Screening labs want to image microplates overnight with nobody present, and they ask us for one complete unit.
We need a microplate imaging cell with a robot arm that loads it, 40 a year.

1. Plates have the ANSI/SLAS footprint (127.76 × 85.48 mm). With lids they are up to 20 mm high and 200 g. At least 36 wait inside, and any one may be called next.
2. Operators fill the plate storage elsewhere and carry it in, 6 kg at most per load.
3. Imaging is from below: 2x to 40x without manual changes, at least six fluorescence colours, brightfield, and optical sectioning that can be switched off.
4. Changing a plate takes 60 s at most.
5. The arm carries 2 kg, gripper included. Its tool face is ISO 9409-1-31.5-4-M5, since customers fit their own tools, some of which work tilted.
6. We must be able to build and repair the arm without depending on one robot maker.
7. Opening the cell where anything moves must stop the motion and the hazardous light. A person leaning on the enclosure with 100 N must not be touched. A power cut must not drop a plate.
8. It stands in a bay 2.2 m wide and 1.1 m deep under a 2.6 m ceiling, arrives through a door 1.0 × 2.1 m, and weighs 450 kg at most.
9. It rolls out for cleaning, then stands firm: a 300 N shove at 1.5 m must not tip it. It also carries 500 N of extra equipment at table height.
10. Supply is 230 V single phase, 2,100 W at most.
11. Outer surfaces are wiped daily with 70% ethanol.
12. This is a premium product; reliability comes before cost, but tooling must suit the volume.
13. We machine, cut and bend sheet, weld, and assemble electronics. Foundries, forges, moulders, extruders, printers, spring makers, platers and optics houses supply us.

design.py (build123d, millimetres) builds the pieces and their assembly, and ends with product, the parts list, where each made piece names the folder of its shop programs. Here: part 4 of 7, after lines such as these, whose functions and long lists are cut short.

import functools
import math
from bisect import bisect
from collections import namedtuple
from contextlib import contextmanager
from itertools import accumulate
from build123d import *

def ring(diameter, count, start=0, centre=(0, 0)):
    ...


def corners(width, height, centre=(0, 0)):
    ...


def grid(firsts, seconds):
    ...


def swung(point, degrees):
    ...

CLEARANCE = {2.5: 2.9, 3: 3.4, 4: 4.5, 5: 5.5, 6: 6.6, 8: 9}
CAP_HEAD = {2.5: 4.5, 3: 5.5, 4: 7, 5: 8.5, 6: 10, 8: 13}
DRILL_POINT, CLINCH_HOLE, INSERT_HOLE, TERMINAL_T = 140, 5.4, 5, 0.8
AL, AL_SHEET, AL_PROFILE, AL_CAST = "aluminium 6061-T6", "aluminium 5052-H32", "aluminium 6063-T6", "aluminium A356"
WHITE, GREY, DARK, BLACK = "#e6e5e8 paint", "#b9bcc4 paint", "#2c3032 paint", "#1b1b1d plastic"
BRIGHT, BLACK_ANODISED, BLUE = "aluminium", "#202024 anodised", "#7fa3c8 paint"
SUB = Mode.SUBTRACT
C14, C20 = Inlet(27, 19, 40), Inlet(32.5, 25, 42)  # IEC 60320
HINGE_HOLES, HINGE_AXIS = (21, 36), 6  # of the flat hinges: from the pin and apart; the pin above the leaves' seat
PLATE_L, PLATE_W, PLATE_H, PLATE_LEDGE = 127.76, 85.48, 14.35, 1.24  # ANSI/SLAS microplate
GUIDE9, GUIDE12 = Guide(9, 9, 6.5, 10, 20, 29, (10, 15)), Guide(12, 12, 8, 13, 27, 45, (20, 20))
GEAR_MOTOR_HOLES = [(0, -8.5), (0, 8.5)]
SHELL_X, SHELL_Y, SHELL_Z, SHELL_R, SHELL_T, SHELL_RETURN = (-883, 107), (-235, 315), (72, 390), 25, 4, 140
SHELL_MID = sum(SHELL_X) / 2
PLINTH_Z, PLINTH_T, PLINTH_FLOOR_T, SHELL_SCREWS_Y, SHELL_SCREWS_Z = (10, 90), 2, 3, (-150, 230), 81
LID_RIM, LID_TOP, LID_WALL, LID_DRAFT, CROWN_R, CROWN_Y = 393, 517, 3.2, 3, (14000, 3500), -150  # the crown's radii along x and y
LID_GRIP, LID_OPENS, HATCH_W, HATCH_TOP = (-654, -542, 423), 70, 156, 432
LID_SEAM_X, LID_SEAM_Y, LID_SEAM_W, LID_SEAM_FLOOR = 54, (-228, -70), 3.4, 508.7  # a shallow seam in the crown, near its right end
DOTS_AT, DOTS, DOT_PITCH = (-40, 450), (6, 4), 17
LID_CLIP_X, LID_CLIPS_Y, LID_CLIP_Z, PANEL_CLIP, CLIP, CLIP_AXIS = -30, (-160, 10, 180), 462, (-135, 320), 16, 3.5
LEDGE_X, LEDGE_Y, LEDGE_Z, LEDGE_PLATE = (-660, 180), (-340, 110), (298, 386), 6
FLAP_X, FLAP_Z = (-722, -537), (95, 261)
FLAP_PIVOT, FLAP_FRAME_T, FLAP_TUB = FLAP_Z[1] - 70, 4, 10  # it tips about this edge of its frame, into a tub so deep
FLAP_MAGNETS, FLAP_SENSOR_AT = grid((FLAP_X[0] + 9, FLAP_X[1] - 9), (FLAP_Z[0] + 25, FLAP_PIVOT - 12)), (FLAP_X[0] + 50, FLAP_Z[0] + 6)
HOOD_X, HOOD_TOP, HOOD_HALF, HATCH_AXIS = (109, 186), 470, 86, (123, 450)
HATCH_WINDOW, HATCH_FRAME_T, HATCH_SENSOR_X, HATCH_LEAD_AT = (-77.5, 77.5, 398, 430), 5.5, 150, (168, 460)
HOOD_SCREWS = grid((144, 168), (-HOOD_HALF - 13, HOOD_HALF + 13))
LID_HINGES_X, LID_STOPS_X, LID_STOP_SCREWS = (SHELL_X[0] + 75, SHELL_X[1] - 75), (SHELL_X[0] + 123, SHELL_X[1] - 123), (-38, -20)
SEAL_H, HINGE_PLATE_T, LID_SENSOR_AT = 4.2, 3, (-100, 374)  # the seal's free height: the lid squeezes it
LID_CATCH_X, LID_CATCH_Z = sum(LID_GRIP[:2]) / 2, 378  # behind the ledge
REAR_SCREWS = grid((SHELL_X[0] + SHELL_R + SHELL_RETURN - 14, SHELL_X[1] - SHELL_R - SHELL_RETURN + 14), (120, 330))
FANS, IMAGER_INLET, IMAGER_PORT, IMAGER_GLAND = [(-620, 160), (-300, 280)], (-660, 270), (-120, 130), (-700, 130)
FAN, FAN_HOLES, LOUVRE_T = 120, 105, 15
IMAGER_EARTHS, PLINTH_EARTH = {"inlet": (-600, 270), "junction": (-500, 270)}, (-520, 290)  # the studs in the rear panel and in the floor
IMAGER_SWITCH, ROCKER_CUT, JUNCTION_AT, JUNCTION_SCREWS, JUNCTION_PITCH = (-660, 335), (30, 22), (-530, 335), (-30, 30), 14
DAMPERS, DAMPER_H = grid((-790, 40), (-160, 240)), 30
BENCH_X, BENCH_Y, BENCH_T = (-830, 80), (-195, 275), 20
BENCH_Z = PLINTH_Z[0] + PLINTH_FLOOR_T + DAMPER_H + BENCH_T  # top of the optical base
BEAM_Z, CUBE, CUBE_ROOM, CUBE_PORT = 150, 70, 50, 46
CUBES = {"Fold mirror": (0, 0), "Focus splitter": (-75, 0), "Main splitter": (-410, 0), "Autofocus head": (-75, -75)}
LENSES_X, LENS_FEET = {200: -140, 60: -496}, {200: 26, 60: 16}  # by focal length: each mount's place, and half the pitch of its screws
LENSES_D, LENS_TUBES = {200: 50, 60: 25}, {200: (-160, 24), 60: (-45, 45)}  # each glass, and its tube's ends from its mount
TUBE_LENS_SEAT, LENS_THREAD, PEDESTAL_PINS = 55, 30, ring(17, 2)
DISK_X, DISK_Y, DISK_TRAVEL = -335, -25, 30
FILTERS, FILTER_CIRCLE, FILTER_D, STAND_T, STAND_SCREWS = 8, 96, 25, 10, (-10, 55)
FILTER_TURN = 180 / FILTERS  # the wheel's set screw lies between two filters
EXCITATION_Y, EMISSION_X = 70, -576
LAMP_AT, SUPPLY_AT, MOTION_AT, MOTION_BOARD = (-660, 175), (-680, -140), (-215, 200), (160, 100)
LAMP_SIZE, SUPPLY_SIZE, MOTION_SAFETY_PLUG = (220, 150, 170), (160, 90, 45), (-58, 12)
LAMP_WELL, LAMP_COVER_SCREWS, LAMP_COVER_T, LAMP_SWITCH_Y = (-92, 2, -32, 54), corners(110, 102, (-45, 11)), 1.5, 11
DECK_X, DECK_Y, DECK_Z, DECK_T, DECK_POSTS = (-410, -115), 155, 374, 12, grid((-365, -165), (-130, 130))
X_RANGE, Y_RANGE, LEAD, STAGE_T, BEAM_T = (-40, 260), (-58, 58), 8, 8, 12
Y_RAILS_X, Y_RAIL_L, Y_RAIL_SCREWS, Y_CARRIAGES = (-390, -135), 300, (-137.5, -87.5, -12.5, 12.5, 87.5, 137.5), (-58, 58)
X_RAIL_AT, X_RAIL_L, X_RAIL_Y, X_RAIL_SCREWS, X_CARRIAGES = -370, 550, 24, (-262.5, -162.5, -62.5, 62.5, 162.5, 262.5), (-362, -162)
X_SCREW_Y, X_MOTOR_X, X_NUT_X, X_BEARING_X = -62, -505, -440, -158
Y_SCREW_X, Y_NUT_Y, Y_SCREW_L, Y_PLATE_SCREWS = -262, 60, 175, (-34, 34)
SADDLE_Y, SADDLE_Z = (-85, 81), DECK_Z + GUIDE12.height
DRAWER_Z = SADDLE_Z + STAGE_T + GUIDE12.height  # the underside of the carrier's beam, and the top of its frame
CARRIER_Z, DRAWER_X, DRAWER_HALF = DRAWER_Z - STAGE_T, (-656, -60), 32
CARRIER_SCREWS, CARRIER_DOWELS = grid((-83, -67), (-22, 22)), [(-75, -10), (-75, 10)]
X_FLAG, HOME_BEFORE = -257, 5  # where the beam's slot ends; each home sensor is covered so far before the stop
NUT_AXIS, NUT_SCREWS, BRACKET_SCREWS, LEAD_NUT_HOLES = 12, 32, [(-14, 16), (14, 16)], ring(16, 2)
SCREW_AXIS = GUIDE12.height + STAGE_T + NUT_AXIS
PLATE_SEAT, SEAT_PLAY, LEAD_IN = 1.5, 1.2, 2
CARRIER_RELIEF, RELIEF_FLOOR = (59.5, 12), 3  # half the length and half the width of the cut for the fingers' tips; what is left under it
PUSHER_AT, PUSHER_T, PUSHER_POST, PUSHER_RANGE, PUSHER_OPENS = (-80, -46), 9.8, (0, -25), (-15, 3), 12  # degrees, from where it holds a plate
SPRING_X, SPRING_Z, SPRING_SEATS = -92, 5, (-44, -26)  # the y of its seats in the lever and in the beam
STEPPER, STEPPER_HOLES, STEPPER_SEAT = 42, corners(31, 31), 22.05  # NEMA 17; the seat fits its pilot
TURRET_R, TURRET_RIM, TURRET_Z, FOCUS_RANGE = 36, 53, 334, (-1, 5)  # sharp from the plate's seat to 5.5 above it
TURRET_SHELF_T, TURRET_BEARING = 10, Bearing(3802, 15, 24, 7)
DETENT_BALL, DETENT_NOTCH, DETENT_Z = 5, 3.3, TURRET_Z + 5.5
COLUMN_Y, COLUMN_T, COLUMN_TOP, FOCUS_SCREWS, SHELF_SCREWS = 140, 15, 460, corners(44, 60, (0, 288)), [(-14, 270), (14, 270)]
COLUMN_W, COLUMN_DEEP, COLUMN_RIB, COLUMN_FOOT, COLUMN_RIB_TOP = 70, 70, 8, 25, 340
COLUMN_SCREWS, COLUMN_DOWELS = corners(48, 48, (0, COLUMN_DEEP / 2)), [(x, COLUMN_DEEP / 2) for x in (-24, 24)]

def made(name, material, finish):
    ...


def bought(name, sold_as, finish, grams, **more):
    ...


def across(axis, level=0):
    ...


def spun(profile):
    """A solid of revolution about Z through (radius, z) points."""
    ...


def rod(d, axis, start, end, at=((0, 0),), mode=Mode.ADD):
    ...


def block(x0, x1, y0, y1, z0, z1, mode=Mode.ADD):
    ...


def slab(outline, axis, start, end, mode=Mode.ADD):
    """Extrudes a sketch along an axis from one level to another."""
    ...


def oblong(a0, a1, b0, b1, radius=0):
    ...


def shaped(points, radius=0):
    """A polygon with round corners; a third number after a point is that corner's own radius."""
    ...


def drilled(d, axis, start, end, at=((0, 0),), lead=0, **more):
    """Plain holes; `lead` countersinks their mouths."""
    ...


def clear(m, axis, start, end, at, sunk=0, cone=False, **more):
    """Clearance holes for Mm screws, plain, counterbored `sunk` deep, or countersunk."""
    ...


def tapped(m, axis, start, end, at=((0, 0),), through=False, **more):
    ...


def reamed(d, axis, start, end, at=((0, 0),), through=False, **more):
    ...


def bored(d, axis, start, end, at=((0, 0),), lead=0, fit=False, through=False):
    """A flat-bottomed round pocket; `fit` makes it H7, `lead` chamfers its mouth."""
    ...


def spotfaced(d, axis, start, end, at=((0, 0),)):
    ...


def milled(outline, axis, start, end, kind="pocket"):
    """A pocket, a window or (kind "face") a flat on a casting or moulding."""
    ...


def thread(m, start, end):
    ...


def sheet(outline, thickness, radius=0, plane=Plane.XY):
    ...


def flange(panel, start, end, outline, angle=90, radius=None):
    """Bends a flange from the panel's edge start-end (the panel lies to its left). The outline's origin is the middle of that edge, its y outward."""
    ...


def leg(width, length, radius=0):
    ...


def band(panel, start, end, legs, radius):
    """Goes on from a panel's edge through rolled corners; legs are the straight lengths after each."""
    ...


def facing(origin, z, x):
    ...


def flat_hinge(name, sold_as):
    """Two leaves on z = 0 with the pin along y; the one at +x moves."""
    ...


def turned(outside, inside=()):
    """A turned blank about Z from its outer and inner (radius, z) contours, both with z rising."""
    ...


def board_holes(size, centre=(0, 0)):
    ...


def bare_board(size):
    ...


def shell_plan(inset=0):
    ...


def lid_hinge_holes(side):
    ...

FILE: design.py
@made("Service flap", "ABS", WHITE)
def make_service_flap():
    """Magnets hold it on its frame; a push of 20 N on its upper edge tips it out."""
    with BuildPart() as part:
        slab(oblong(FLAP_X[0] + 2, FLAP_X[1] - 2, FLAP_Z[0] + 2, FLAP_Z[1] - 2, 8), "Y", 0, SHELL_T)
        bored(8.1, "Y", SHELL_T, SHELL_T - 2, FLAP_MAGNETS)
    return part.part


@made("Flap frame", "PA12", DARK)
def make_flap_frame():
    (x0, x1), (z0, z1) = FLAP_X, FLAP_Z
    with BuildPart() as part:
        slab(oblong(x0 - 14, x1 + 14, z0 - 4, z1 + 14, 6), "Y", 0, FLAP_FRAME_T)
        slab(oblong(x0 - 3, x1 + 3, FLAP_PIVOT - 3, z1 + 4, 3), "Y", 0, FLAP_TUB + 3)
        block(x0, x1, 0, FLAP_TUB, FLAP_PIVOT, z1 + 1, SUB)
        slab(oblong(x0 + 16, x1 - 16, z0 + 16, z1 - 16, 6), "Y", 0, FLAP_TUB + 3, SUB)
        bored(8.2, "Y", 0, 2, FLAP_MAGNETS)
        clear(3, "Y", 0, FLAP_FRAME_T, [(FLAP_SENSOR_AT[0] + x, FLAP_SENSOR_AT[1]) for x in (-10, 10)], cone=True)
    return part.part


@bought("Flap magnet", "neodymium disc magnet 8 x 2", "nickel", 0.8)
def make_flap_magnet():
    with BuildPart() as part:
        rod(8, "Y", -2, 0)
    return part.part


@made("Imager rear panel", "steel DC01", WHITE)
def make_imager_rear_panel():
    with BuildPart() as part:
        with BuildSketch() as outline:
            add(oblong(REAR_SCREWS[0][0] - 14, REAR_SCREWS[-1][0] + 14, PLINTH_Z[1] + 0.5, SHELL_Z[1], 3))
            with Locations(*FANS):
                with GridLocations(1, 8, 1, 11):
                    SlotOverall(88, 5, mode=SUB)
            with Locations(IMAGER_INLET):
                RectangleRounded(C14.width + 1, C14.height + 1, 2, mode=SUB)
            with Locations(IMAGER_SWITCH):
                Rectangle(*ROCKER_CUT, mode=SUB)
        sheet(outline.sketch, 2, plane=across("Y", 0))
        drilled(CLINCH_HOLE, "Y", 0, -2, REAR_SCREWS)
        for name, point in IMAGER_EARTHS.items():
            clear(5, "Y", 0, -2, [point], tag=f"{name} earth")
        clear(3, "Y", 0, -2, [(JUNCTION_AT[0] + x, JUNCTION_AT[1]) for x in JUNCTION_SCREWS], tag="junction")
        clear(4, "Y", 0, -2, [p for fan in FANS for p in corners(FAN_HOLES, FAN_HOLES, fan)], tag="fans")
        clear(3, "Y", 0, -2, [(IMAGER_INLET[0] + s * C14.screws / 2, IMAGER_INLET[1]) for s in (-1, 1)], tag="inlet")
        drilled(20, "Y", 0, -2, [IMAGER_PORT])
        drilled(16.5, "Y", 0, -2, [IMAGER_GLAND])
    return part.part


@bought("Mains switch", "two-pole rocker mains switch 250 V 10 A with shrouded tabs, snaps into a cut-out 30 x 22", BLACK, 15)
def make_mains_switch():
    """z runs inward from the panel's outer face."""
    x, y = ROCKER_CUT[0] / 2 - 0.1, ROCKER_CUT[1] / 2 - 0.1
    with BuildPart() as part:
        slab(oblong(-x - 2, x + 2, -y - 2, y + 2, 1.5), "Z", -2, 0)
        block(-x, x, -y, y, 0, 24)
        slab(shaped([(2 - x, -2), (2 - x, -7), (0, -3.5), (x - 2, -3), (x - 2, -2)]), "Y", 2 - y, y - 2)
        slab(shaped([(-x - 0.6, 2.05), (x + 0.6, 2.05), (x, 8), (-x, 8)]), "Y", -4, 4)
    return part.part


@bought("Mains junction", "covered junction block for L, N and PE, 250 V 16 A, 5 ways, one conductor a point", "#9a9da2 plastic", 45)
def make_mains_junction():
    with BuildPart() as part:
        slab(oblong(-38, 38, -14, 14, 3), "Z", 0, 18)
        rod(8, "Z", 17, 18, [(k * JUNCTION_PITCH, 0) for k in range(-2, 3)], SUB)
        tapped(3, "Z", 0, 8, [(x, 0) for x in JUNCTION_SCREWS])
    return part.part


@bought("Panel grommet", "rubber grommet for a 20 mm hole", "black rubber", 3)
def make_panel_grommet():
    with BuildPart() as part:
        add(spun(((7, -2), (12, -2), (12, 0), (10, 0), (10, 2), (10.5, 2), (10.5, 4), (7, 4))))
    return part.part


@bought("Fan", "fan 120 x 120 x 25, 24 V 5 W, 150 m3/h", BLACK, 160)
def make_fan():
    with BuildPart() as part:
        slab(oblong(-FAN / 2, FAN / 2, -FAN / 2, FAN / 2, 5), "Z", 0, 25)
        rod(FAN - 4, "Z", 0, 25, mode=SUB)
        rod(44, "Z", 1, 25)
        with BuildSketch(Plane.XY.offset(10)):
            with PolarLocations(39, 7):
                Rectangle(40, 13, rotation=20)
        extrude(amount=4)
        tapped(4, "Z", 0, 10, corners(FAN_HOLES, FAN_HOLES))
    return part.part


@bought("Light trap", "light-tight louvre 120 x 120 x 15 with dust filter, for a 120 mm fan", BLACK, 70)
def make_light_trap():
    slat = [(0, 0), (1.5, 0), (9.5, LOUVRE_T / 2), (1.5, LOUVRE_T), (0, LOUVRE_T), (8, LOUVRE_T / 2)]
    with BuildPart() as part:
        slab(oblong(-FAN / 2, FAN / 2, -FAN / 2, FAN / 2, 5), "Z", 0, LOUVRE_T)
        block(-47, 47, -47, 47, 0, LOUVRE_T, SUB)
        for k in range(-6, 6):
            slab(shaped([(y + 8 * k, z) for y, z in slat]), "X", -47, 47)
        drilled(CLEARANCE[4], "Z", LOUVRE_T, 0, corners(FAN_HOLES, FAN_HOLES))
    return part.part


def lid_body(inset, low):
    """The lid's drafted, crowned solid, `inset` inside its outer face, from the level `low` up."""
    lean = math.tan(math.radians(LID_DRAFT))
    with BuildPart(mode=Mode.PRIVATE) as part:
        extrude(across("Z", low) * shell_plan(inset + (low - LID_RIM + 1.5) * lean), LID_TOP - low + 5, taper=LID_DRAFT)
        with BuildSketch(Plane.YZ.offset(SHELL_MID)) as crown:
            with Locations((CROWN_Y, LID_TOP - CROWN_R[1])):
                Circle(CROWN_R[1] - inset)
            add(oblong(SHELL_Y[0] - 20, SHELL_Y[1] + 20, low - 40, LID_TOP + 5), mode=Mode.INTERSECT)
        sweep_axis = Axis((SHELL_MID, 0, LID_TOP - CROWN_R[0]), (0, 1, 0))
        revolve(crown.sketch.rotate(sweep_axis, -2.5), sweep_axis, 5, mode=Mode.INTERSECT)
        fillet(part.edges().filter_by(lambda e: e.bounding_box().min.Z > LID_TOP - 60), 12 - inset)
    return part.part


def lid_wall(side):
    """The frame of the lid's front (-1) or rear (1) wall, leaning with its draft."""
    return Pos(0, SHELL_Y[side > 0], LID_RIM - 1.5) * Rot(side * LID_DRAFT, 0, 0) * Pos(0, 0, 1.5 - LID_RIM)


@made("Imager lid", "ABS", WHITE)
def make_imager_lid():
    dots = [(DOTS_AT[0] + (i - (DOTS[0] - 1) / 2) * DOT_PITCH, DOTS_AT[1] + (j - (DOTS[1] - 1) / 2) * DOT_PITCH) for i in range(DOTS[0])
        for j in range(DOTS[1])]
    with BuildPart() as part:
        add(lid_body(0, LID_RIM))
        add(lid_body(LID_WALL, LID_RIM - 1), mode=SUB)
        milled(oblong(*LID_GRIP[:2], SHELL_Y[0] - 10, SHELL_Y[0] + 14, 6.5), "Z", LID_RIM, LID_GRIP[2])
        milled(oblong(SHELL_X[1] - 14, SHELL_X[1] + 10, -HATCH_W / 2, HATCH_W / 2, 6.5), "Z", LID_RIM, HATCH_TOP)
        milled(oblong(LID_SEAM_X - LID_SEAM_W / 2, LID_SEAM_X + LID_SEAM_W / 2, *LID_SEAM_Y, 1.65), "Z", LID_SEAM_FLOOR + 2, LID_SEAM_FLOOR)
        drilled(5, "Y", -0.5, LID_WALL + 0.5, dots, place=lid_wall(-1))
        drilled(CLEARANCE[5], "Y", 0.5, -LID_WALL - 0.5, lid_hinge_holes(1), place=lid_wall(1))
    return part.part


@made("Lid grip", "PA12", "#a9c6d8 paint")
def make_lid_grip():
    """A pocket for the fingers; its floor lies on the seal."""
    x0, x1, top = LID_GRIP
    with BuildPart() as part:
        block(x0, x1, 1, 26, LID_RIM, top)
        slab(shaped([(x0 + 3, LID_RIM + 2, 0), (x1 - 3, LID_RIM + 2, 0), (x1 - 3, top - 3, 5), (x0 + 3, top - 3, 5)]), "Y", 1, 23, SUB)
    return part.part


@bought("Lid catch", "magnetic catch 15 N", BLACK, 14)
def make_lid_catch():
    with BuildPart() as part:
        slab(oblong(-22, 22, 0, 16, 2), "Z", LID_CATCH_Z - 6, SHELL_Z[1] - 1)
        block(-20, 20, 2, 14, SHELL_Z[1] - 1, LID_RIM - 1)
        tapped(3, "Y", 0, 8, [(-15, LID_CATCH_Z), (15, LID_CATCH_Z)])
    return part.part


@bought("Brush seal", "black nylon brush strip 7 wide, self-adhesive, 0.26 m", "black felt", 4)
def make_brush_seal():
    """Round the lid's notch; it wipes the hatch's frame and keeps light out between the two"""
    wall = lambda z: (SHELL_X[1] - (z - LID_RIM + 1.5) * math.tan(math.radians(LID_DRAFT)), z)
    low, high, half = LEDGE_Z[1] + LEDGE_PLATE, HATCH_TOP + 7, HATCH_W / 2
    with BuildPart() as part:
        slab(shaped([wall(low), (HOOD_X[0], low), (HOOD_X[0], high), wall(high)]), "Y", -half - 7, half + 7)
        block(SHELL_X[1] - 10, HOOD_X[0], -half, half, low, HATCH_TOP, SUB)
    return part.part


@bought("Status lights", "status light panel, 24 LEDs, 24 V 2 W, self-adhesive", "#555a60 plastic", 40)
def make_status_lights():
    with BuildPart() as part:
        slab(oblong(-52, 52, -34, 34, 3), "Y", 0, 6)
    return part.part


@bought("Cable clip", "self-adhesive nylon cable clip 16 x 16 for leads of 3 to 4 mm", BLACK, 0.6)
def make_cable_clip():
    """It sticks on z = 0, and the lead runs along x."""
    with BuildPart() as part:
        slab(oblong(-CLIP / 2, CLIP / 2, -CLIP / 2, CLIP / 2, 2), "Z", 0, 1.2)
        slab(oblong(-3.5, 3.5, 0, 2 * CLIP_AXIS, 1), "X", -4, 4)
        rod(4, "X", -4, 4, [(0, CLIP_AXIS)], SUB)
        block(-4, 4, -1, 1, CLIP_AXIS, 2 * CLIP_AXIS, SUB)
    return part.part


def lid_clips():
    """The places of the clips in the lid, in the order that the lead takes them."""
    right_wall = Pos(SHELL_X[1], 0, LID_RIM - 1.5) * Rot(0, -LID_DRAFT, 0) * Pos(0, 0, 1.5 - LID_RIM)
    along_side = [right_wall * facing((-LID_WALL, y, LID_CLIP_Z), "-X", "+Y") for y in LID_CLIPS_Y]
    return [*along_side, lid_wall(1) * facing((LID_CLIP_X, -LID_WALL, LID_CLIP_Z), "-Y", "-X")]


def panel_clip():
    return facing((PANEL_CLIP[0], SHELL_Y[1] - SHELL_T - 2, PANEL_CLIP[1]), "-Y", "-Z")


@bought("Lid seal", "soft polyurethane foam strip 4 x 4, 3 kPa, self-adhesive, 2.4 m", "black foam", 12)
def make_lid_seal():
    with BuildPart() as part:
        slab(shell_plan(0.5), "Z", 0, SEAL_H)
        slab(shell_plan(4.5), "Z", 0, SEAL_H, SUB)
        block(REAR_SCREWS[0][0] + 14, REAR_SCREWS[-1][0] - 14, SHELL_Y[1] - 6, SHELL_Y[1], 0, 5, SUB)
    return part.part


@bought("Rear seal", "soft polyurethane foam strip 12 x 3.5, 3 kPa, self-adhesive, 0.66 m", "black foam", 2)
def make_rear_seal():
    """Goes on where the lid's seal ends, and keeps light from passing over the rear panel."""
    with BuildPart() as part:
        block(REAR_SCREWS[0][0] + 14, REAR_SCREWS[-1][0] - 14, 0, SHELL_T - 0.5, -8, SEAL_H)
    return part.part


def corner_plate(lean, radius, inset, below):
    """Backs a leaf, and takes its torque round the corner into the side wall. Its origin is the walls' inner corner, level with the screws.

    Both legs are alike, so that it fits left and right
    """
    tilt, length, high, t = math.radians(lean), 90, 55, HINGE_PLATE_T
    rear, side = Vector(0, -math.cos(tilt), -math.sin(tilt)), Vector(math.cos(tilt), 0, -math.sin(tilt))
    along = side.cross(rear).cross(rear).normalized()
    start = (rear + side) * radius / (1 + rear.dot(side)) - rear * radius
    holes = [LID_HINGES_X[0] - SHELL_X[0] - inset + s * HINGE_HOLES[1] / 2 for s in (-1, 1)]
    with BuildPart() as part:
        outline = shaped([(0, -below, 0), (length, -below), (length, high - below), (0, high - below, 0)], 5)
        first = sheet(outline, t, radius - t, Plane(start, along * math.copysign(1, along.X), rear))
        flange(first, (0, high - below), (0, -below), leg(high, length, 5), rear.get_angle(side))
        for turn, sense in ((0, 1), (90, -1)):
            drilled(CLEARANCE[5], "Y", 0, -t, [(sense * x, 0) for x in holes], place=Rot(0, 0, turn) * Rot(lean, 0, 0))
    return part.part


def lid_corner():
    """How far inside the shell's outline, and how high, the lid's hinge screws meet its inner face."""
    point = (lid_wall(1) * Pos(0, -LID_WALL, lid_hinge_holes(1)[0][1])).position
    return SHELL_Y[1] - point.Y, point.Z


@made("Hinge plate", "stainless steel 304", "stainless steel")
def make_hinge_plate():
    return corner_plate(0, SHELL_R - SHELL_T, SHELL_T, 41)


@made("Lid hinge plate", "stainless steel 304", "stainless steel")
def make_lid_hinge_plate():
    return corner_plate(LID_DRAFT, SHELL_R - 3, lid_corner()[0], 11)


LID_HINGE = flat_hinge("Lid hinge", "torque hinge 58 x 64, 5 N m")  # the two just hold the lid's 8 N m


@made("Lid stop", "acetal (POM)", BLACK)
def make_lid_stop():
    """On the shell's rear face, z = 0 level with the hinges' pins; the open lid's wall lies on its slope."""
    slope = math.radians(LID_OPENS - LID_DRAFT)
    on_wall = lambda t: (HINGE_AXIS * (1 - math.cos(slope)) + t * math.sin(slope), HINGE_AXIS * math.sin(slope) + t * math.cos(slope))
    with BuildPart() as part:
        slab(shaped([(0, -46), (14, -46), (44, 12), on_wall(42), on_wall(22), (18, -10, 6), (0, -10)]), "X", -10, 10)
        tapped(4, "Y", 0, 10, [(0, z) for z in LID_STOP_SCREWS])
    return part.part


@bought("Lid sensor", "coded magnetic safety sensor, 2 reed contacts, 24 V 0.1 A", "#e0283c plastic", 14)
def make_lid_sensor():
    with BuildPart() as part:
        block(0, 11, -15, 15, -8, 14)
        tapped(3, "X", 0, 8, [(-10, 0), (10, 0)])
    return part.part


@bought("Lid magnet", "coded magnet for the safety sensor", "#e0283c plastic", 8)
def make_lid_magnet():
    with BuildPart() as part:
        block(0, 11, -15, 15, 0, 10)
    return part.part


def ledge_plan(inset):
    x0, x1, y0, y1 = LEDGE_X[0] + inset, LEDGE_X[1] - inset, LEDGE_Y[0] + inset, LEDGE_Y[1] - inset
    return shaped([(x0, SHELL_Y[0], 0), (x0, y0, 20 - inset), (x1, y0, 70 - inset), (x1, y1, 20 - inset), (SHELL_X[1], y1, 0),
        (SHELL_X[1], SHELL_Y[0], SHELL_R)])


@made("Ledge wall", "ABS", WHITE)
def make_ledge_wall():
    half, x0, x1 = (LEDGE_Z[1] - LEDGE_Z[0]) / 2, LEDGE_X[0] + 20, LEDGE_X[1] - 70
    with BuildPart() as part:
        front = sheet(oblong(x0, x1, -half, half), SHELL_T, 20 - SHELL_T, Plane((0, LEDGE_Y[0], sum(LEDGE_Z) / 2), (1, 0, 0), (0, 1, 0)))
        band(front, (x0, half), (x0, -half), [SHELL_Y[0] - LEDGE_Y[0] - 20], 20 - SHELL_T)
        band(front, (x1, -half), (x1, half), [(LEDGE_Y[1] - LEDGE_Y[0] - 90, 70 - SHELL_T), LEDGE_X[1] - SHELL_X[1] - 20], 20 - SHELL_T)
    return part.part


@made("Ledge top", "ABS", BLUE)
def make_ledge_top():
    with BuildPart() as part:
        sheet(ledge_plan(0), LEDGE_PLATE)
        drilled(INSERT_HOLE, "Z", LEDGE_PLATE, 0, HOOD_SCREWS)
    return part.part


@made("Ledge floor", "ABS", WHITE)
def make_ledge_floor():
    with BuildPart() as part:
        sheet(ledge_plan(SHELL_T), LEDGE_PLATE)
    return part.part


@made("Transfer hood", "steel DC01", "#8b8d96 paint")
def make_transfer_hood():
    """Closes the gap between imager and guard over the carrier's way."""
    length, y, low = HOOD_X[1] - HOOD_X[0], HOOD_HALF - 2, LEDGE_Z[1] + LEDGE_PLATE
    high = HOOD_TOP - low - 8
    with BuildPart() as part:
        roof = sheet(oblong(*HOOD_X, -y, y), 2, 2, Plane((0, 0, HOOD_TOP), (1, 0, 0), (0, 0, -1)))
        for start, end in (((HOOD_X[0], -y), (HOOD_X[1], -y)), ((HOOD_X[1], y), (HOOD_X[0], y))):
            wall = flange(roof, start, end, leg(length, high))
            flange(wall, (length / 2, high), (-length / 2, high), leg(length, 16, 3), -90)
        clear(4, "Z", low + 2, low, HOOD_SCREWS)
        drilled(4.3, "Y", -HOOD_HALF - 2, -HOOD_HALF, [HATCH_AXIS])
        drilled(6, "Y", HOOD_HALF + 2, HOOD_HALF, [HATCH_AXIS])
        clear(2.5, "Y", HOOD_HALF, HOOD_HALF + 2, [(HATCH_AXIS[0], HATCH_AXIS[1] + z) for _, z in GEAR_MOTOR_HOLES], tag="motor")
        drilled(CLEARANCE[3], "Z", HOOD_TOP, HOOD_TOP - 2, [(HATCH_SENSOR_X, 0)])
        drilled(7, "Y", HOOD_HALF + 2, HOOD_HALF, [HATCH_LEAD_AT])
        clear(3, "Y", -HOOD_HALF - 2, -HOOD_HALF, [pusher_opener()], tag="opener")
    return part.part


@made("Hatch frame", "PA12", DARK)
def make_hatch_frame():
    """Fills the hood's section but for the carrier's window"""
    low, high = LEDGE_Z[1] + LEDGE_PLATE, HOOD_TOP - 2
    with BuildPart() as part:
        slab(shaped([(-HOOD_HALF, low, 0), (HOOD_HALF, low, 0), (HOOD_HALF, high), (-HOOD_HALF, high)], 2.5), "X", HOOD_X[0], HOOD_X[0] + HATCH_FRAME_T)
        slab(oblong(*HATCH_WINDOW, 1), "X", HOOD_X[0], HOOD_X[0] + HATCH_FRAME_T, SUB)
    return part.part


@bought("Hatch seal", "soft polyurethane foam strip 3 x 4, 3 kPa, self-adhesive, 0.4 m", "black foam", 1)
def make_hatch_seal():
    """The shut hatch squeezes it to 3."""
    y0, y1, z0, z1 = HATCH_WINDOW
    with BuildPart() as part:
        slab(oblong(y0 - 4, y1 + 4, z0 - 4, z1 + 4, 3), "X", 0, SEAL_H)
        slab(oblong(y0 - 1, y1 + 1, z0 - 1, z1 + 1, 1), "X", 0, SEAL_H, SUB)
    return part.part


@made("Hatch", "PA12", WHITE)
def make_hatch():
    """About its axis, which runs along y; a flat in its hub takes the motor's shaft."""
    half = HOOD_HALF - 3.5
    with BuildPart() as part:
        rod(11, "Y", -half, half)
        block(-5.5, -2.5, -half, half, LID_RIM + 1 - HATCH_AXIS[1], 0)
        block(-2.5, 8, -6, 6, -40, -30)  # the flag: it comes under a sensor when the hatch is open
        rod(4.2, "Y", -half, 12 - half, mode=SUB)
        rod(4.2, "Y", half - 16, half, mode=SUB)
        block(1.6, 3, half - 16, half - 1, -3, 3)
    return part.part


# ======== Imager: optical base, optics and their stands

EXCITATION = Plane((CUBES["Main splitter"][0] - FILTER_CIRCLE / 2, EXCITATION_Y, BEAM_Z), (1, 0, 0), (0, -1, 0)).location
EMISSION = Plane((EMISSION_X, -FILTER_CIRCLE / 2, BEAM_Z), (0, 1, 0), (1, 0, 0)).location
DISK_SLIDE_SCREWS = [(DISK_X + 25, y) for y in (-100, 10)]


def module_screws(centre, size):
    """In the ears at both ends of a module."""
    return corners(size[0] + 16, 50, centre)


@made("Optical base", AL, BLACK_ANODISED)
def make_optical_base():
    stands = [tuple((wheel * Pos(x, 0, STAND_T / 2)).position)[:2] for wheel in (EXCITATION, EMISSION) for x in STAND_SCREWS]
    mounts = [(x, s * LENS_FEET[focus]) for focus, x in LENSES_X.items() for s in (-1, 1)]
    with BuildPart() as part:
        slab(oblong(*BENCH_X, *BENCH_Y, 12), "Z", 0, BENCH_T)
        clear(6, "Z", BENCH_T, 0, DAMPERS, tag="dampers")
        clear(6, "Z", 0, BENCH_T, DECK_POSTS, tag="posts", behind=True)
        clear(8, "Z", 0, BENCH_T, [(x, COLUMN_Y + y) for x, y in COLUMN_SCREWS], tag="column", behind=True)
        reamed(6, "Z", BENCH_T, BENCH_T - 9, [(x, COLUMN_Y + y) for x, y in COLUMN_DOWELS])
        clear(6, "Z", 0, BENCH_T, list(CUBES.values()), tag="cubes", behind=True)
        reamed(3, "Z", BENCH_T, BENCH_T - 6, [(x + a, y + b) for x, y in CUBES.values() for a, b in PEDESTAL_PINS])
        clear(5, "Z", 0, BENCH_T, stands + mounts + DISK_SLIDE_SCREWS, tag="stands", behind=True)
        tapped(5, "Z", BENCH_T, BENCH_T - 12, module_screws(LAMP_AT, LAMP_SIZE) + module_screws(SUPPLY_AT, SUPPLY_SIZE))
        clear(3, "Z", 0, BENCH_T, board_holes(MOTION_BOARD, MOTION_AT), tag="board", behind=True)
    return part.part


def post(d, length):
    turned(((d / 2 - 0.5, 0), (d / 2, 0.5), (d / 2, length - 0.5), (d / 2 - 0.5, length)))


@made("Deck post", AL, BLACK_ANODISED)
def make_deck_post():
    length = DECK_Z - DECK_T - BENCH_Z
    with BuildPart() as part:
        post(35, length)
        tapped(6, "Z", 0, 13)
        tapped(6, "Z", length, length - 13)
    return part.part


@made("Pedestal", AL, BLACK_ANODISED)
def make_pedestal():
    length = BEAM_Z - CUBE / 2 - BENCH_Z
    with BuildPart() as part:
        post(25, length)
        drilled(CLEARANCE[6], "Z", length, 0)
        reamed(2.98, "Z", 0, 5, PEDESTAL_PINS)  # two dowels at each end clock the cube to the base
        reamed(2.98, "Z", length, length - 5, PEDESTAL_PINS)
    return part.part


def optical_cube(name, glass, ports, knobs):
    """A cage cube about the beams' crossing, with its glass at 45 degrees; the adjusters stand out along the axis `knobs`."""
    sold_as = f"kinematic cage cube {CUBE} with {glass} and locking tip and tilt adjusters"

    @bought(name, sold_as, BLACK_ANODISED, 480)
    def cube():
        with BuildPart() as part:
            Box(CUBE, CUBE, CUBE)
            Box(CUBE_ROOM, CUBE_ROOM, CUBE_ROOM, mode=SUB)
            for way in ports:
                rod(CUBE_PORT, way[1], 0, CUBE / 2 * (1 if way[0] == "+" else -1), mode=SUB)
            rod(4, knobs, CUBE / 2, CUBE / 2 + 4, [(-26, -26), (26, 26)])
            rod(9, knobs, CUBE / 2 + 4, CUBE / 2 + 10, [(-26, -26), (26, 26)])
            tapped(6, "Z", -CUBE / 2, 9 - CUBE / 2)
            rod(3, "Z", -CUBE / 2, 6 - CUBE / 2, PEDESTAL_PINS, SUB)
        return part.part

    @bought(f"{name} glass", sold_as, "clear", 16)
    def plate():
        with BuildPart() as part:
            Box(CUBE_ROOM, 2, 66)
        return part.part

    return cube, plate


OPTICS = {
    "Fold mirror": optical_cube("Fold mirror", "turning mirror", ("-X", "+Z"), "X"),
    "Focus splitter": optical_cube("Focus splitter", "infrared dichroic mirror", ("-X", "+X", "-Y"), "Z"),
    "Main splitter": optical_cube("Main splitter", "multiband dichroic mirror", ("-X", "+X", "+Y"), "Z"),
}
# Both splitters send their side beam on along +x, and the mirror turns it up into the objective
GLASS_TURNS = {"Fold mirror": Rot(0, 45, 0) * Rot(0, 0, 90), "Focus splitter": Rot(0, 0, 45) * Rot(0, 90, 0),
    "Main splitter": Rot(0, 0, -45) * Rot(0, 90, 0)}


@bought("Autofocus head", "laser autofocus head 785 nm with lens, aperture and sensor, 24 V 3 W", "#8a1f24 paint", 260)
def make_autofocus_head():
    with BuildPart() as part:
        slab(oblong(-22, 22, -35, 28, 4), "Z", -CUBE / 2, CUBE / 2)
        rod(22, "Y", 28, 38)
        tapped(6, "Z", -CUBE / 2, 10 - CUBE / 2)
        rod(3, "Z", -CUBE / 2, 6 - CUBE / 2, PEDESTAL_PINS, SUB)
    return part.part


def lens_mount(focus, half, thickness):
    """About the beam, which runs along z."""
    foot = BENCH_Z - BEAM_Z
    slab(shaped([(-half, foot, 0), (half, foot, 0), (half, half, 12), (-half, half, 12)]), "Z", -thickness / 2, thickness / 2)
    tapped(5, "Y", foot, foot + 12, [(s * LENS_FEET[focus], 0) for s in (-1, 1)])


@made("Lens mount", AL, BLACK_ANODISED)
def make_lens_mount():
    with BuildPart() as part:
        lens_mount(60, 24, 12)
        tapped(LENS_THREAD, "Z", 6, -6, through=True)
    return part.part


@made("Tube lens mount", AL, BLACK_ANODISED)
def make_tube_lens_mount():
    """The tube slides in it to focus, and a set screw from above locks it."""
    half = TUBE_LENS_SEAT / 2 + 8.5
    with BuildPart() as part:
        lens_mount(200, half, 20)
        bored(TUBE_LENS_SEAT, "Z", 10, -10, lead=0.5, fit=True, through=True)
        tapped(5, "Y", half, TUBE_LENS_SEAT / 2 - 0.5, through=True)
    return part.part


@functools.cache
def lens(focus):
    """Tube and glass. The tube shields the beam, and moves 4 each way in its mount to focus."""
    (start, end), g, threaded = LENS_TUBES[focus], LENSES_D[focus] / 2, focus == 60
    sold_as = f"achromatic lens {2 * g:g}, f {focus}, in a black focusing tube " + ("M30 x 1" if threaded else f"{TUBE_LENS_SEAT} g6")
    threads = {"threads": [thread(LENS_THREAD, [0, 0, -12], [0, 0, 16])]} if threaded else {}

    @bought(f"Lens tube f{focus}", sold_as, BLACK_ANODISED, round(0.045 * g * (end - start)), **threads)
    def tube():
        r, ledge = (LENS_THREAD / 2, 1) if threaded else (TUBE_LENS_SEAT / 2 - 0.01, 1.5)
        outside = ((r - 1, start), (r - 1, -12), (r, -12), (r, 16), (r - 1, 16), (r - 1, end)) if threaded else ((14, start), (r, -60), (r, end))
        retainer, shoulder = ((g, 6), (g - ledge, 6), (g - ledge, 3.5), (g, 3.05)), ((g, -3), (g - ledge, -3), (g - ledge, -6), (g, -6))
        with BuildPart() as part:
            add(spun((*outside, (g, end), *retainer, *shoulder, *[(g, -60)] * (not threaded), (12.5, start))))
        return part.part

    @bought(f"Lens f{focus}", sold_as, "clear", round(0.07 * g * g))
    def glass():
        radius = 0.55 * focus
        top = 6 + radius - math.sqrt(radius**2 - g**2)
        with BuildPart() as part:
            with BuildSketch(Plane.XZ):
                with BuildLine():
                    Polyline((0, top), (0, 0), (g, 0), (g, 6))
                    RadiusArc((g, 6), (0, top), -radius)
                make_face()
            revolve(axis=Axis.Z)
        return part.part

    return tube, glass

@bought("Lock ring", "knurled lock ring M30 x 1", BLACK_ANODISED, 6)
def make_lock_ring():
    with BuildPart() as part:
        rod(LENS_THREAD + 8, "Z", 0, 5)
        tapped(LENS_THREAD, "Z", 5, 0, through=True)
    return part.part


@made("Wheel stand", AL, BLACK_ANODISED)
def make_wheel_stand():
    """About the motor's shaft, along z; the beam passes at +x."""
    foot, beam = BENCH_Z - BEAM_Z, FILTER_CIRCLE / 2
    with BuildPart() as part:
        slab(shaped([(-25, foot, 0), (beam + 22, foot, 0), (beam + 22, 25, 10), (-25, 25, 10)]), "Z", 0, STAND_T)
        bored(STEPPER_SEAT, "Z", STAND_T, 0, lead=0.4, through=True)
        clear(3, "Z", STAND_T, 0, STEPPER_HOLES, sunk=4)
        tapped(25, "Z", STAND_T, 0, [(beam, 0)], through=True)
        tapped(5, "Y", foot, foot + 12, [(x, STAND_T / 2) for x in STAND_SCREWS])
    return part.part


@made("Filter wheel", AL, BLACK_ANODISED)
def make_filter_wheel():
    r = FILTER_CIRCLE / 2 + 17
    with BuildPart() as part:
        turned(((7.5, 0), (8, 0.5), (8, 7), (r - 0.3, 7), (r, 7.3), (r, 12.7), (r - 0.3, 13)), ((2.5, 0), (2.5, 13)))
        tapped(FILTER_D, "Z", 13, 7, ring(FILTER_CIRCLE, FILTERS, FILTER_TURN), through=True)
        tapped(3, "X", 8, 1.9, [(0, 3.5)], through=True)
    return part.part


@bought("Filter", "band-pass filter in a knurled cell M25 x 0.75", "#3fa37a plastic", 6, threads=[thread(FILTER_D, [0, 0, 0], [0, 0, 5])])
def make_filter():
    r = FILTER_D / 2
    with BuildPart() as part:
        add(spun(((r - 1.5, -4), (r + 1.5, -4), (r + 1.5, 0), (r, 0), (r, 5), (r - 1.5, 5), (r - 1.5, 2), (0, 2), (0, -1.5), (r - 1.5, -1.5))))
    return part.part


@bought("Collimator", "light-guide collimator with heat filter, M25 x 0.75", BLACK_ANODISED, 70, threads=[thread(25, [0, 0, 0], [0, 0, 7])])
def make_collimator():
    with BuildPart() as part:
        add(spun(((10, 7), (12.5, 7), (12.5, 0), (15, 0), (15, -40), (7, -48), (7, -60), (0, -60), (0, 0), (10, 0))))
    return part.part


@bought("Camera", "cooled CCD camera 2/3 inch 1.3 Mpx 14 bit, 24 V 20 W, on a C-mount tube M25 x 0.75 with a locking collar to turn and focus it",
    "#28486e paint", 1100, threads=[thread(25, [0, 0, 0], [0, 0, 7])])
def make_camera():
    with BuildPart() as part:
        add(spun(((10, 7), (12.5, 7), (12.5, 0), (17, 0), (17, -46), (0, -46), (0, -17.5), (10, -17.5))))
        add(spun(((17, -10), (21, -10), (21, -26), (17, -26))))
        slab(Pos(0, -18) * shaped(ring(2.9, 6)), "Y", 18.5, 21, SUB)  # the collar's lock screw has no head, so it passes the wheel's motor
        slab(oblong(-38, 38, -38, 38, 10), "Z", -150, -45)
        for k in range(5):
            block(-39, 39, 30, 39, -140 + 10 * k, -135 + 10 * k, SUB)
    return part.part


def boxed_module(size):
    """A case with an ear at each end, screwed down from above."""
    x, y = size[0] / 2, size[1] / 2
    slab(oblong(-x, x, -y, y, 4), "Z", 0, size[2])
    slab(oblong(-x - 16, x + 16, -35, 35, 4), "Z", 0, 3)
    clear(5, "Z", 3, 0, module_screws((0, 0), size))


@bought("Lamp module", "xenon lamp module 230 V 300 W with igniter, spring-closed shutter, thermal cut-out and plug-in lamp cartridge", "zinc steel", 4200)
def make_lamp():
    """The cartridge stands in a well, and pulls out upward once its cover is off. Air enters at the left, and a duct takes it to the fan behind."""
    length, width, high = LAMP_SIZE
    duct = [(FANS[0][0] - LAMP_AT[0], FANS[0][1] - BENCH_Z)]
    with BuildPart() as part:
        boxed_module(LAMP_SIZE)
        slab(oblong(*LAMP_WELL, 6), "Z", high - 16, high, SUB)
        block(-75, -15, 7, 15, high - 16, high - 3)
        tapped(4, "Z", high, high - 10, LAMP_COVER_SCREWS)
        tapped(3, "X", -length / 2, 8 - length / 2, [(LAMP_SWITCH_Y + y, high - 14) for y in (-10, 10)])
        rod(FAN, "Y", width / 2, SHELL_Y[1] - SHELL_T - 2 - LOUVRE_T - 25 - 3 - LAMP_AT[1], duct)  # 3 short of it: the base floats
        rod(FAN - 4, "Y", width / 2 - 10, width, duct, SUB)
        for k in range(8):
            block(-length / 2, 2 - length / 2, 15 - width / 2, width / 2 - 15, 40 + 12 * k, 45 + 12 * k, SUB)
    return part.part


@made("Lamp cover", "stainless steel 304", "stainless steel")
def make_lamp_cover():
    """Shuts the cartridge in under four screws; its tongue holds the interlock's plunger down"""
    (x0, y0), (x1, y1) = LAMP_COVER_SCREWS[0], LAMP_COVER_SCREWS[-1]
    tongue = [(x0 - 8, LAMP_SWITCH_Y + 12), (x0 - 26, LAMP_SWITCH_Y + 12), (x0 - 26, LAMP_SWITCH_Y - 12), (x0 - 8, LAMP_SWITCH_Y - 12)]
    with BuildPart() as part:
        sheet(shaped([(x0 - 8, y0 - 8), (x1 + 8, y0 - 8), (x1 + 8, y1 + 8), (x0 - 8, y1 + 8), *tongue], 4), LAMP_COVER_T)
        clear(4, "Z", LAMP_COVER_T, 0, LAMP_COVER_SCREWS)
    return part.part


@bought("Lamp interlock", "two-pole interlock switch 250 V 10 A with shrouded tabs; it opens when its plunger rises 2", BLACK, 22)
def make_lamp_interlock():
    """On the lamp module's left end; z = 0 is the cover's underside."""
    with BuildPart() as part:
        slab(oblong(-18, 18, -34, -4, 2), "X", -16, 0)
        rod(6, "Z", -4, 0, [(-8, 0)])
        clear(3, "X", -16, 0, [(-10, -14), (10, -14)])
    return part.part


@bought("Imager supply", "sealed power supply 230 V to 24 V 10 A with moulded leads, no open terminals", BRIGHT, 750)
def make_imager_supply():
    length, width, high = SUPPLY_SIZE
    with BuildPart() as part:
        boxed_module(SUPPLY_SIZE)
        for k in range(8):
            block(20 + 12 * k - length / 2, 25 + 12 * k - length / 2, 15 - width / 2, width / 2 - 15, high - 2, high, SUB)
    return part.part


@made("Motion board", "FR4", "#1f6b3a plastic")
def make_motion_board():
    return bare_board(MOTION_BOARD)


DISK_SLIDE, SPINDLE = "linear actuator with DC motor and guide, 30 mm, 24 V 0.3 A, with end switches", "brushless spindle motor 24 V 5 W with driver and disk hub"


@bought("Disk slide", DISK_SLIDE, BLACK_ANODISED, 320)
def make_disk_slide():
    with BuildPart() as part:
        block(-20, 20, -110, 20, 0, 30)
        block(-20, 20, DISK_Y - 20 - DISK_TRAVEL, DISK_Y + 20, 18, 30, SUB)
        block(-6, 6, DISK_Y - 20 - DISK_TRAVEL, DISK_Y + 20, 18, 23)
        tapped(5, "Z", 0, 12, [(0, y) for _, y in DISK_SLIDE_SCREWS])
    return part.part


@bought("Disk slide table", DISK_SLIDE, BRIGHT, 50)
def make_disk_slide_table():
    with BuildPart() as part:
        block(-20, 20, -20, 20, 18.05, 32)
        block(-6.05, 6.05, -20, 20, 18, 23.05, SUB)
        tapped(3, "Z", 32, 25, [(-6, -8), (-6, 8)])
    return part.part


@made("Disk bracket", "stainless steel 304", "stainless steel")
def make_disk_bracket():
    """About the spindle, along z; its foot points to the motor's side."""
    foot = BENCH_Z + 32 - BEAM_Z
    with BuildPart() as part:
        web = sheet(shaped([(-15, foot + 6, 0), (15, foot + 6, 0), (15, 15, 8), (-15, 15, 8)]), 3, 3)
        flange(web, (-15, foot + 6), (15, foot + 6), leg(30, 22, 4))
        drilled(13, "Z", 3, 0)
        clear(2.5, "Z", 0, 3, [(0, -10), (0, 10)], tag="motor")
        clear(3, "Y", foot + 3, foot, [(-8, 19), (8, 19)])
    return part.part


@bought("Spindle motor", SPINDLE, "zinc steel", 60)
def make_spindle_motor():
    with BuildPart() as part:
        rod(26, "Z", 0, 22)
        rod(4.06, "Z", 0, 15, mode=SUB)
        tapped(2.5, "Z", 0, 5, [(0, -10), (0, 10)])
    return part.part


@bought("Spindle hub", SPINDLE, "steel", 5)
def make_spindle_hub():
    with BuildPart() as part:
        add(spun(((0, 14.95), (2, 14.95), (2, -4), (6, -4), (6, -7), (3, -7), (3, -9), (0, -9))))
    return part.part


@bought("Pinhole disk", "chrome-on-glass pinhole disk 70 x 1.5", "chrome", 14)
def make_pinhole_disk():
    with BuildPart() as part:
        rod(70, "Z", 0, 1.5)
        rod(6.05, "Z", 0, 1.5, mode=SUB)
    return part.part


# ======== Imager: stage, focus and turret


def stepper(label, screw_l=0):
    """Case and rotor of a NEMA 17 stepper with its face on z = 0; with a lead screw, its nut too."""
    sold_as = "stepper motor NEMA 17, 24 V 1.2 A 0.4 N m, with index encoder" + (f", lead screw Tr8 x {LEAD} x {screw_l} and anti-backlash nut" if screw_l else "")
    d = 8 if screw_l else 5

    @bought(f"{label} case", sold_as, "#232326 paint", 260)
    def case():
        with BuildPart() as part:
            block(-STEPPER / 2, STEPPER / 2, -STEPPER / 2, STEPPER / 2, -40, 0)
            chamfer(part.edges().filter_by(Axis.Z), 3)
            rod(22, "Z", 0, 2)
            rod(22.3, "Z", -33.05, -6.95, mode=SUB)
            rod(d + 0.06, "Z", -38, 2, mode=SUB)
            tapped(3, "Z", 0, -5, STEPPER_HOLES)
        return part.part

    @bought(f"{label} rotor", sold_as, "steel", 80 + round(0.39 * screw_l))
    def rotor():
        with BuildPart() as part:
            rod(d, "Z", -37, screw_l or 24)
            rod(22, "Z", -33, -7)
            if not screw_l:
                block(2, 3, -3, 3, 6, 24, SUB)
        return part.part

    @bought(f"{label} nut", sold_as, "brass", 12)
    def lead_nut():
        with BuildPart() as part:
            rod(22, "Z", -3.5, 0)
            rod(10.2, "Z", 0, 11)
            rod(8.1, "Z", -3.5, 11, mode=SUB)
            clear(3, "Z", -3.5, 0, LEAD_NUT_HOLES)
        return part.part

    return case, rotor, lead_nut


WHEEL_STEPPER, X_STEPPER, Y_STEPPER = stepper("Stepper"), stepper("X stepper", X_BEARING_X - X_MOTOR_X + 12), stepper("Y stepper", Y_SCREW_L)
END_BEARING = "flanged ball bearing unit, bore 8"


@bought("End bearing housing", END_BEARING, "zinc steel", 35)
def make_end_bearing_housing():
    with BuildPart() as part:
        slab(oblong(-20, 20, -20, 20, 5), "Z", -5, 0)
        rod(24, "Z", -11, 0)
        rod(12.05, "Z", -11, 0, mode=SUB)
        tapped(3, "Z", 0, -5, STEPPER_HOLES, through=True)
    return part.part


@bought("End bearing ring", END_BEARING, "steel", 5)
def make_end_bearing_ring():
    with BuildPart() as part:
        rod(12, "Z", -11, 0)
        rod(8.03, "Z", -11, 0, mode=SUB)
    return part.part


@made("Screw bracket", "stainless steel 304", "stainless steel")
def make_screw_bracket():
    """About the lead screw, along z; the motor or end bearing sits on z = 0."""
    with BuildPart() as part:
        web = sheet(shaped([(-21, 6 - SCREW_AXIS, 0), (21, 6 - SCREW_AXIS, 0), (21, 21, 4), (-21, 21, 4)]), 3, 3)
        flange(web, (-21, 6 - SCREW_AXIS), (21, 6 - SCREW_AXIS), leg(42, 18, 4))
        drilled(22.4, "Z", 3, 0)
        clear(3, "Z", 3, 0, STEPPER_HOLES, tag="motor")
        clear(4, "Y", 3 - SCREW_AXIS, -SCREW_AXIS, BRACKET_SCREWS)
    return part.part


@made("Nut block", AL, BLACK_ANODISED)
def make_nut_block():
    with BuildPart() as part:
        block(-21, 21, -NUT_AXIS, NUT_AXIS, 0, 12)
        drilled(10.3, "Z", 0, 12)
        tapped(3, "Z", 0, 12, LEAD_NUT_HOLES, through=True)
        clear(4, "Y", NUT_AXIS, -NUT_AXIS, [(s * NUT_SCREWS / 2, 6) for s in (-1, 1)])
    return part.part


@made("Y motor plate", "stainless steel 304", "stainless steel")
def make_y_motor_plate():
    """About the lead screw, along z; it lies on the deck's rear edge, and y points down."""
    with BuildPart() as part:
        sheet(oblong(Y_PLATE_SCREWS[0] - 8, Y_PLATE_SCREWS[1] + 8, -21, 21, 4), 3)
        drilled(22.4, "Z", 3, 0)
        clear(3, "Z", 3, 0, STEPPER_HOLES, tag="motor")
        clear(4, "Z", 0, 3, [(x, SADDLE_Z - NUT_AXIS - DECK_Z + DECK_T / 2) for x in Y_PLATE_SCREWS])
    return part.part


STOP_REACH = (GUIDE12.length + CAP_HEAD[4]) / 2  # from a carriage's middle to a screw whose head stops it
X_STOPS = [(X_CARRIAGES[1] + STOP_REACH - X_RANGE[0], X_RAIL_Y - 10.5), (X_CARRIAGES[0] - STOP_REACH - X_RANGE[1], X_RAIL_Y - 10.5)]
Y_STOPS = [(Y_RAILS_X[1] + 10.5, y + end + math.copysign(STOP_REACH, y)) for y, end in zip(Y_CARRIAGES, Y_RANGE)]
SENSOR_HEAD = 8  # from its screw. The heads look up across 3 mm: at the end of the beam's slot, and at the saddle's front edge.
X_SENSOR = (X_FLAG + X_RANGE[0] + HOME_BEFORE - SENSOR_HEAD, 0)
Y_SENSOR = (-200, SADDLE_Y[0] + Y_RANGE[0] + HOME_BEFORE - SENSOR_HEAD)


@made("Stage deck", AL, BLACK_ANODISED)
def make_stage_deck():
    """The Y screw and its nut run in its slot."""
    (x0, x1), left, right, end = DECK_X, Y_SCREW_X - 24, Y_SCREW_X + 24, DECK_Y - Y_SCREW_L - 5
    outline = [(x0, -DECK_Y), (x1, -DECK_Y), (x1, DECK_Y), (right, DECK_Y, 1), (right, end, 8), (left, end, 8), (left, DECK_Y, 1), (x0, DECK_Y)]
    with BuildPart() as part:
        slab(shaped(outline, 6), "Z", -DECK_T, 0)
        clear(6, "Z", 0, -DECK_T, DECK_POSTS, sunk=6)
        tapped(3, "Z", 0, -DECK_T, grid(Y_RAILS_X, Y_RAIL_SCREWS) + [Y_SENSOR], through=True)
        tapped(4, "Z", 0, -DECK_T, Y_STOPS, through=True)
        tapped(4, "Y", DECK_Y, DECK_Y - 9, [(Y_SCREW_X + x, -DECK_T / 2) for x in Y_PLATE_SCREWS])
    return part.part


@made("Stage saddle", AL, BLACK_ANODISED)
def make_stage_saddle():
    (front, rear), left, right, waist = SADDLE_Y, X_MOTOR_X - 5, Y_RAILS_X[1] + 25, Y_RAILS_X[0] - 20
    feet = [(X_MOTOR_X + z, X_SCREW_Y + y) for y, z in BRACKET_SCREWS] + [(X_BEARING_X - z, X_SCREW_Y + y) for y, z in BRACKET_SCREWS]
    carriages = lambda points: [p for centre in points for p in corners(*GUIDE12.holes, centre)]
    with BuildPart() as part:
        slab(shaped([(left, front), (right, front), (right, rear), (waist, rear), (waist, 12, 12), (left, 12)], 6), "Z", 0, STAGE_T)
        clear(3, "Z", STAGE_T, 0, carriages(grid(Y_RAILS_X, Y_CARRIAGES)), sunk=3.5)
        clear(3, "Z", 0, STAGE_T, carriages(grid(X_CARRIAGES, (-X_RAIL_Y, X_RAIL_Y))), sunk=3.5, tag="drawer")
        tapped(3, "Z", STAGE_T, 0, [X_SENSOR], through=True)
        tapped(4, "Z", STAGE_T, 0, feet + [(Y_SCREW_X + s * NUT_SCREWS / 2, Y_NUT_Y) for s in (-1, 1)], through=True)
    return part.part


@made("Carrier beam", AL, BLACK_ANODISED)
def make_carrier_beam():
    """Both X rails are screwed under it. The plate overhangs their carriages by 162 only, which puts the first mode far above the disk's 30 Hz."""
    (x0, x1), y, ear = DRAWER_X, DRAWER_HALF, X_SCREW_Y - 21
    outline = [(x0, -y), (X_NUT_X - 10, -y, 8), (X_NUT_X - 10, ear), (X_NUT_X + 10, ear), (X_NUT_X + 10, -y, 8), (x1, -y, 1), (x1, y), (x0, y)]
    with BuildPart() as part:
        slab(shaped(outline, 3), "Z", 0, BEAM_T)
        block(x0, x1, ear, -y, STAGE_T, BEAM_T, SUB)
        slab(oblong(X_FLAG - X_RANGE[1] + X_RANGE[0] - 8, X_FLAG, -6, 6, 4.5), "Z", 0, BEAM_T, SUB)
        clear(4, "Z", BEAM_T, 0, CARRIER_SCREWS, sunk=4.5)
        reamed(4, "Z", BEAM_T, 0, CARRIER_DOWELS, through=True)
        tapped(3, "Z", 0, BEAM_T, grid([X_RAIL_AT + x for x in X_RAIL_SCREWS], (-X_RAIL_Y, X_RAIL_Y)), through=True)
        tapped(4, "Z", 0, BEAM_T, X_STOPS, through=True)
        tapped(4, "Z", STAGE_T, 0, [(X_NUT_X, X_SCREW_Y + s * NUT_SCREWS / 2) for s in (-1, 1)], through=True)
        spotfaced(6, "Y", -y, SPRING_SEATS[1], [(SPRING_X, SPRING_Z)])
    return part.part


def finger_relief():
    """Across both long sides of the carrier."""
    x, y = CARRIER_RELIEF
    return oblong(-x, x, -y, y, 3.2)


def plate_seat(grow=0):
    """The plate lies against the walls at +x and +y."""
    x, y = PLATE_W / 2 + grow, PLATE_L / 2 + grow
    return oblong(-x - SEAT_PLAY, x, -y - SEAT_PLAY, y, 3.2 + grow)


@made("Plate carrier", AL, BLACK_ANODISED)
def make_plate_carrier():
    """About the plate's middle: an open frame with a seat for the plate."""
    x, y = PLATE_W / 2, PLATE_L / 2
    with BuildPart() as part:
        slab(oblong(-90, 54, -75, 75, 6), "Z", 0, STAGE_T)
        slab(plate_seat(), "Z", PLATE_SEAT, STAGE_T, SUB)
        extrude(across("Z", STAGE_T) * plate_seat(LEAD_IN), LEAD_IN, dir=(0, 0, -1), taper=45, mode=SUB)
        slab(finger_relief(), "Z", RELIEF_FLOOR, STAGE_T, SUB)
        slab(oblong(3.5 - x, x - 3.5, 3.5 - y, y - 3.5, 4.5), "Z", 0, STAGE_T, SUB)
        spotfaced(6, "Z", STAGE_T, PLATE_SEAT, [(x - 1.5, y - 1.5)])  # frees the datum corner for plates of any corner radius
        tapped(4, "Z", STAGE_T, 0, CARRIER_SCREWS + [PUSHER_AT], through=True)
        reamed(3.98, "Z", STAGE_T, 0, CARRIER_DOWELS, through=True)
    return part.part


PUSHER_SPRING = dict(wire=0.6, outer=5.6, active_coils=11, free_length=26, fitted_length=SPRING_SEATS[1] - SPRING_SEATS[0])  # 6.6 to 8.7 N


def pusher_opener():
    """x and z of the pillar in the hood. Over the last 5 mm of the way out it swings the lever 7 mm clear of the plate."""
    return X_RANGE[1] + PUSHER_AT[0] + swung(PUSHER_POST, -PUSHER_OPENS)[0] + 3 + 2.75, DRAWER_Z + PUSHER_T + 4.5


@made("Pusher lever", "acetal (POM)", "#f0efe8 plastic")
def make_pusher_lever():
    """About its pivot. Its nose presses the plate into the seat's far corner with 2 N; a horn and a heel end its swing on the beam."""
    back, beam = SPRING_SEATS[0] + 3 - PUSHER_AT[1], -DRAWER_HALF - PUSHER_AT[1]
    horn, heel = swung((-20, beam), -PUSHER_RANGE[0]), swung((17, beam), -PUSHER_RANGE[1])
    x, y = (PLATE_LEDGE - size / 2 + 2 - math.sqrt(2) - at for size, at in zip((PLATE_W, PLATE_L), PUSHER_AT))  # the corner of the plate's wall
    outline = [(*horn, 0), (-18, back, 3), (10, back, 3), (*heel, 0), (x - 6, y + 6, 0), (x + 4, y - 4, 1), (x - 1, -25), (4, -29), (-5, -29), (-8, -6, 4),
        (-23, -3)]
    with BuildPart() as part:
        slab(shaped(outline, 2), "Z", 0, PUSHER_T)
        rod(6, "Z", PUSHER_T, PUSHER_T + 8, [PUSHER_POST])
        drilled(5.1, "Z", PUSHER_T, 0)
        spotfaced(6.5, "Y", back, back - 3, [(SPRING_X - PUSHER_AT[0], SPRING_Z)])
    return part.part


@bought("Pivot screw", "shoulder screw 5 x 10, M4 x 6", "stainless steel", 4, threads=[thread(4, [0, 0, 0], [0, 0, -6])])
def make_pivot_screw():
    with BuildPart() as part:
        add(spun(((0, -6), (1.6, -6), (2, -5.6), (2, 0), (2.5, 0), (2.5, 10), (4.5, 10), (4.5, 13.6), (4.1, 14), (0, 14))))
        slab(shaped(ring(2.9, 6)), "Z", 12, 14, SUB)
    return part.part


@made("Pusher spring", "stainless steel 304", "stainless steel")
def make_pusher_spring():
    with BuildPart() as part:
        rod(PUSHER_SPRING["outer"], "Z", 0, PUSHER_SPRING["fitted_length"])
        rod(PUSHER_SPRING["outer"] - 2 * PUSHER_SPRING["wire"], "Z", 0, PUSHER_SPRING["fitted_length"], mode=SUB)
    return part.part


@bought("Microplate", "microplate, 96 wells, ANSI/SLAS", BLACK, 60, prop=True)
def make_microplate():
    with BuildPart() as part:
        slab(oblong(-PLATE_W / 2, PLATE_W / 2, -PLATE_L / 2, PLATE_L / 2, 3.2), "Z", 0, 2.4)
        slab(oblong(PLATE_LEDGE - PLATE_W / 2, PLATE_W / 2 - PLATE_LEDGE, PLATE_LEDGE - PLATE_L / 2, PLATE_L / 2 - PLATE_LEDGE, 2), "Z", 2.4, PLATE_H)
        with BuildSketch(Plane.XY.offset(1)):
            with GridLocations(9, 9, 8, 12):
                Rectangle(6.8, 6.8)
        extrude(amount=PLATE_H, mode=SUB)
    return part.part


@bought("Home sensor", "reflective optical sensor 5 V with lead", BLACK, 3)
def make_home_sensor():
    with BuildPart() as part:
        block(-5, 12, -5, 5, 0, 4)
        block(SENSOR_HEAD - 4, SENSOR_HEAD + 4, -5, 5, 4, 10)
        clear(3, "Z", 4, 0, [(0, 0)])
    return part.part


@made("Focus column", AL, BLACK_ANODISED)
def make_focus_column():
    """A channel on a square foot, as deep as it is wide up to the focus stage; above that it carries only the brightfield lamp."""
    half = COLUMN_W / 2
    with BuildPart() as part:
        block(-half, half, 0, COLUMN_T, BENCH_Z, COLUMN_TOP)
        block(-half, half, 0, COLUMN_DEEP, BENCH_Z, COLUMN_RIB_TOP)
        slab(oblong(COLUMN_RIB - half, half - COLUMN_RIB, BENCH_Z + COLUMN_FOOT, COLUMN_TOP, 10.5), "Y", COLUMN_T, COLUMN_DEEP, SUB)
        clear(4, "Y", COLUMN_T, 0, FOCUS_SCREWS, behind=True)
        tapped(8, "Z", BENCH_Z, BENCH_Z + 17, COLUMN_SCREWS)
        reamed(5.98, "Z", BENCH_Z, BENCH_Z + 8, COLUMN_DOWELS)
        tapped(4, "Z", COLUMN_TOP, COLUMN_TOP - 9, [(x, COLUMN_T / 2) for x in (-12, 12)])
    return part.part


FOCUS_UNIT = "voice-coil focus stage, 6 mm, 30 N, 24 V, with counterbalance, linear encoder and driver"


@bought("Focus stage", FOCUS_UNIT, BLACK_ANODISED, 380)
def make_focus_stage():
    with BuildPart() as part:
        block(-30, 30, -30, 0, 248, 328)
        block(-21, 21, -30, -20, 255 + FOCUS_RANGE[0], 320 + FOCUS_RANGE[1], SUB)
        tapped(4, "Y", 0, -8, FOCUS_SCREWS)
    return part.part


@bought("Focus slide", FOCUS_UNIT, BRIGHT, 140)
def make_focus_slide():
    with BuildPart() as part:
        block(-20.96, 20.96, -40, -20.04, 255, 320)
        tapped(4, "Y", -40, -31, SHELF_SCREWS)
    return part.part


@made("Turret shelf", AL, BLACK_ANODISED)
def make_turret_shelf():
    """Carries the turret's bearing, its motor underneath, and the detent in the upstand behind."""
    back, top, axis = COLUMN_Y - 40, TURRET_Z - 1, (0, TURRET_R)
    under, web, seat = top - TURRET_SHELF_T, back - 10, top - TURRET_BEARING.width
    outline = [(14, under), (66, under, 8), (web, 300, 8), (web, 262), (back, 262), (back, DETENT_Z + 7), (web, DETENT_Z + 7), (web, top, 8), (14, top)]
    with BuildPart() as part:
        slab(shaped(outline), "X", -24, 24)
        milled(oblong(-32, 32, web - 14, web, 6.5), "Z", DETENT_Z + 7, top)  # squares the corner for the turret's rim
        bored(TURRET_BEARING.outside - 0.02, "Z", top, seat, [axis], lead=0.4, fit=True)
        bored(STEPPER_SEAT, "Z", seat, under, [axis], fit=True, through=True)  # in one set-up with the bearing's seat
        clear(3, "Z", top, under, [(x, TURRET_R + y) for x, y in STEPPER_HOLES], sunk=4, tag="motor")
        clear(4, "Y", web, back, SHELF_SCREWS, behind=True)
        tapped(8, "Y", back, web, [(0, DETENT_Z)], through=True)
    return part.part
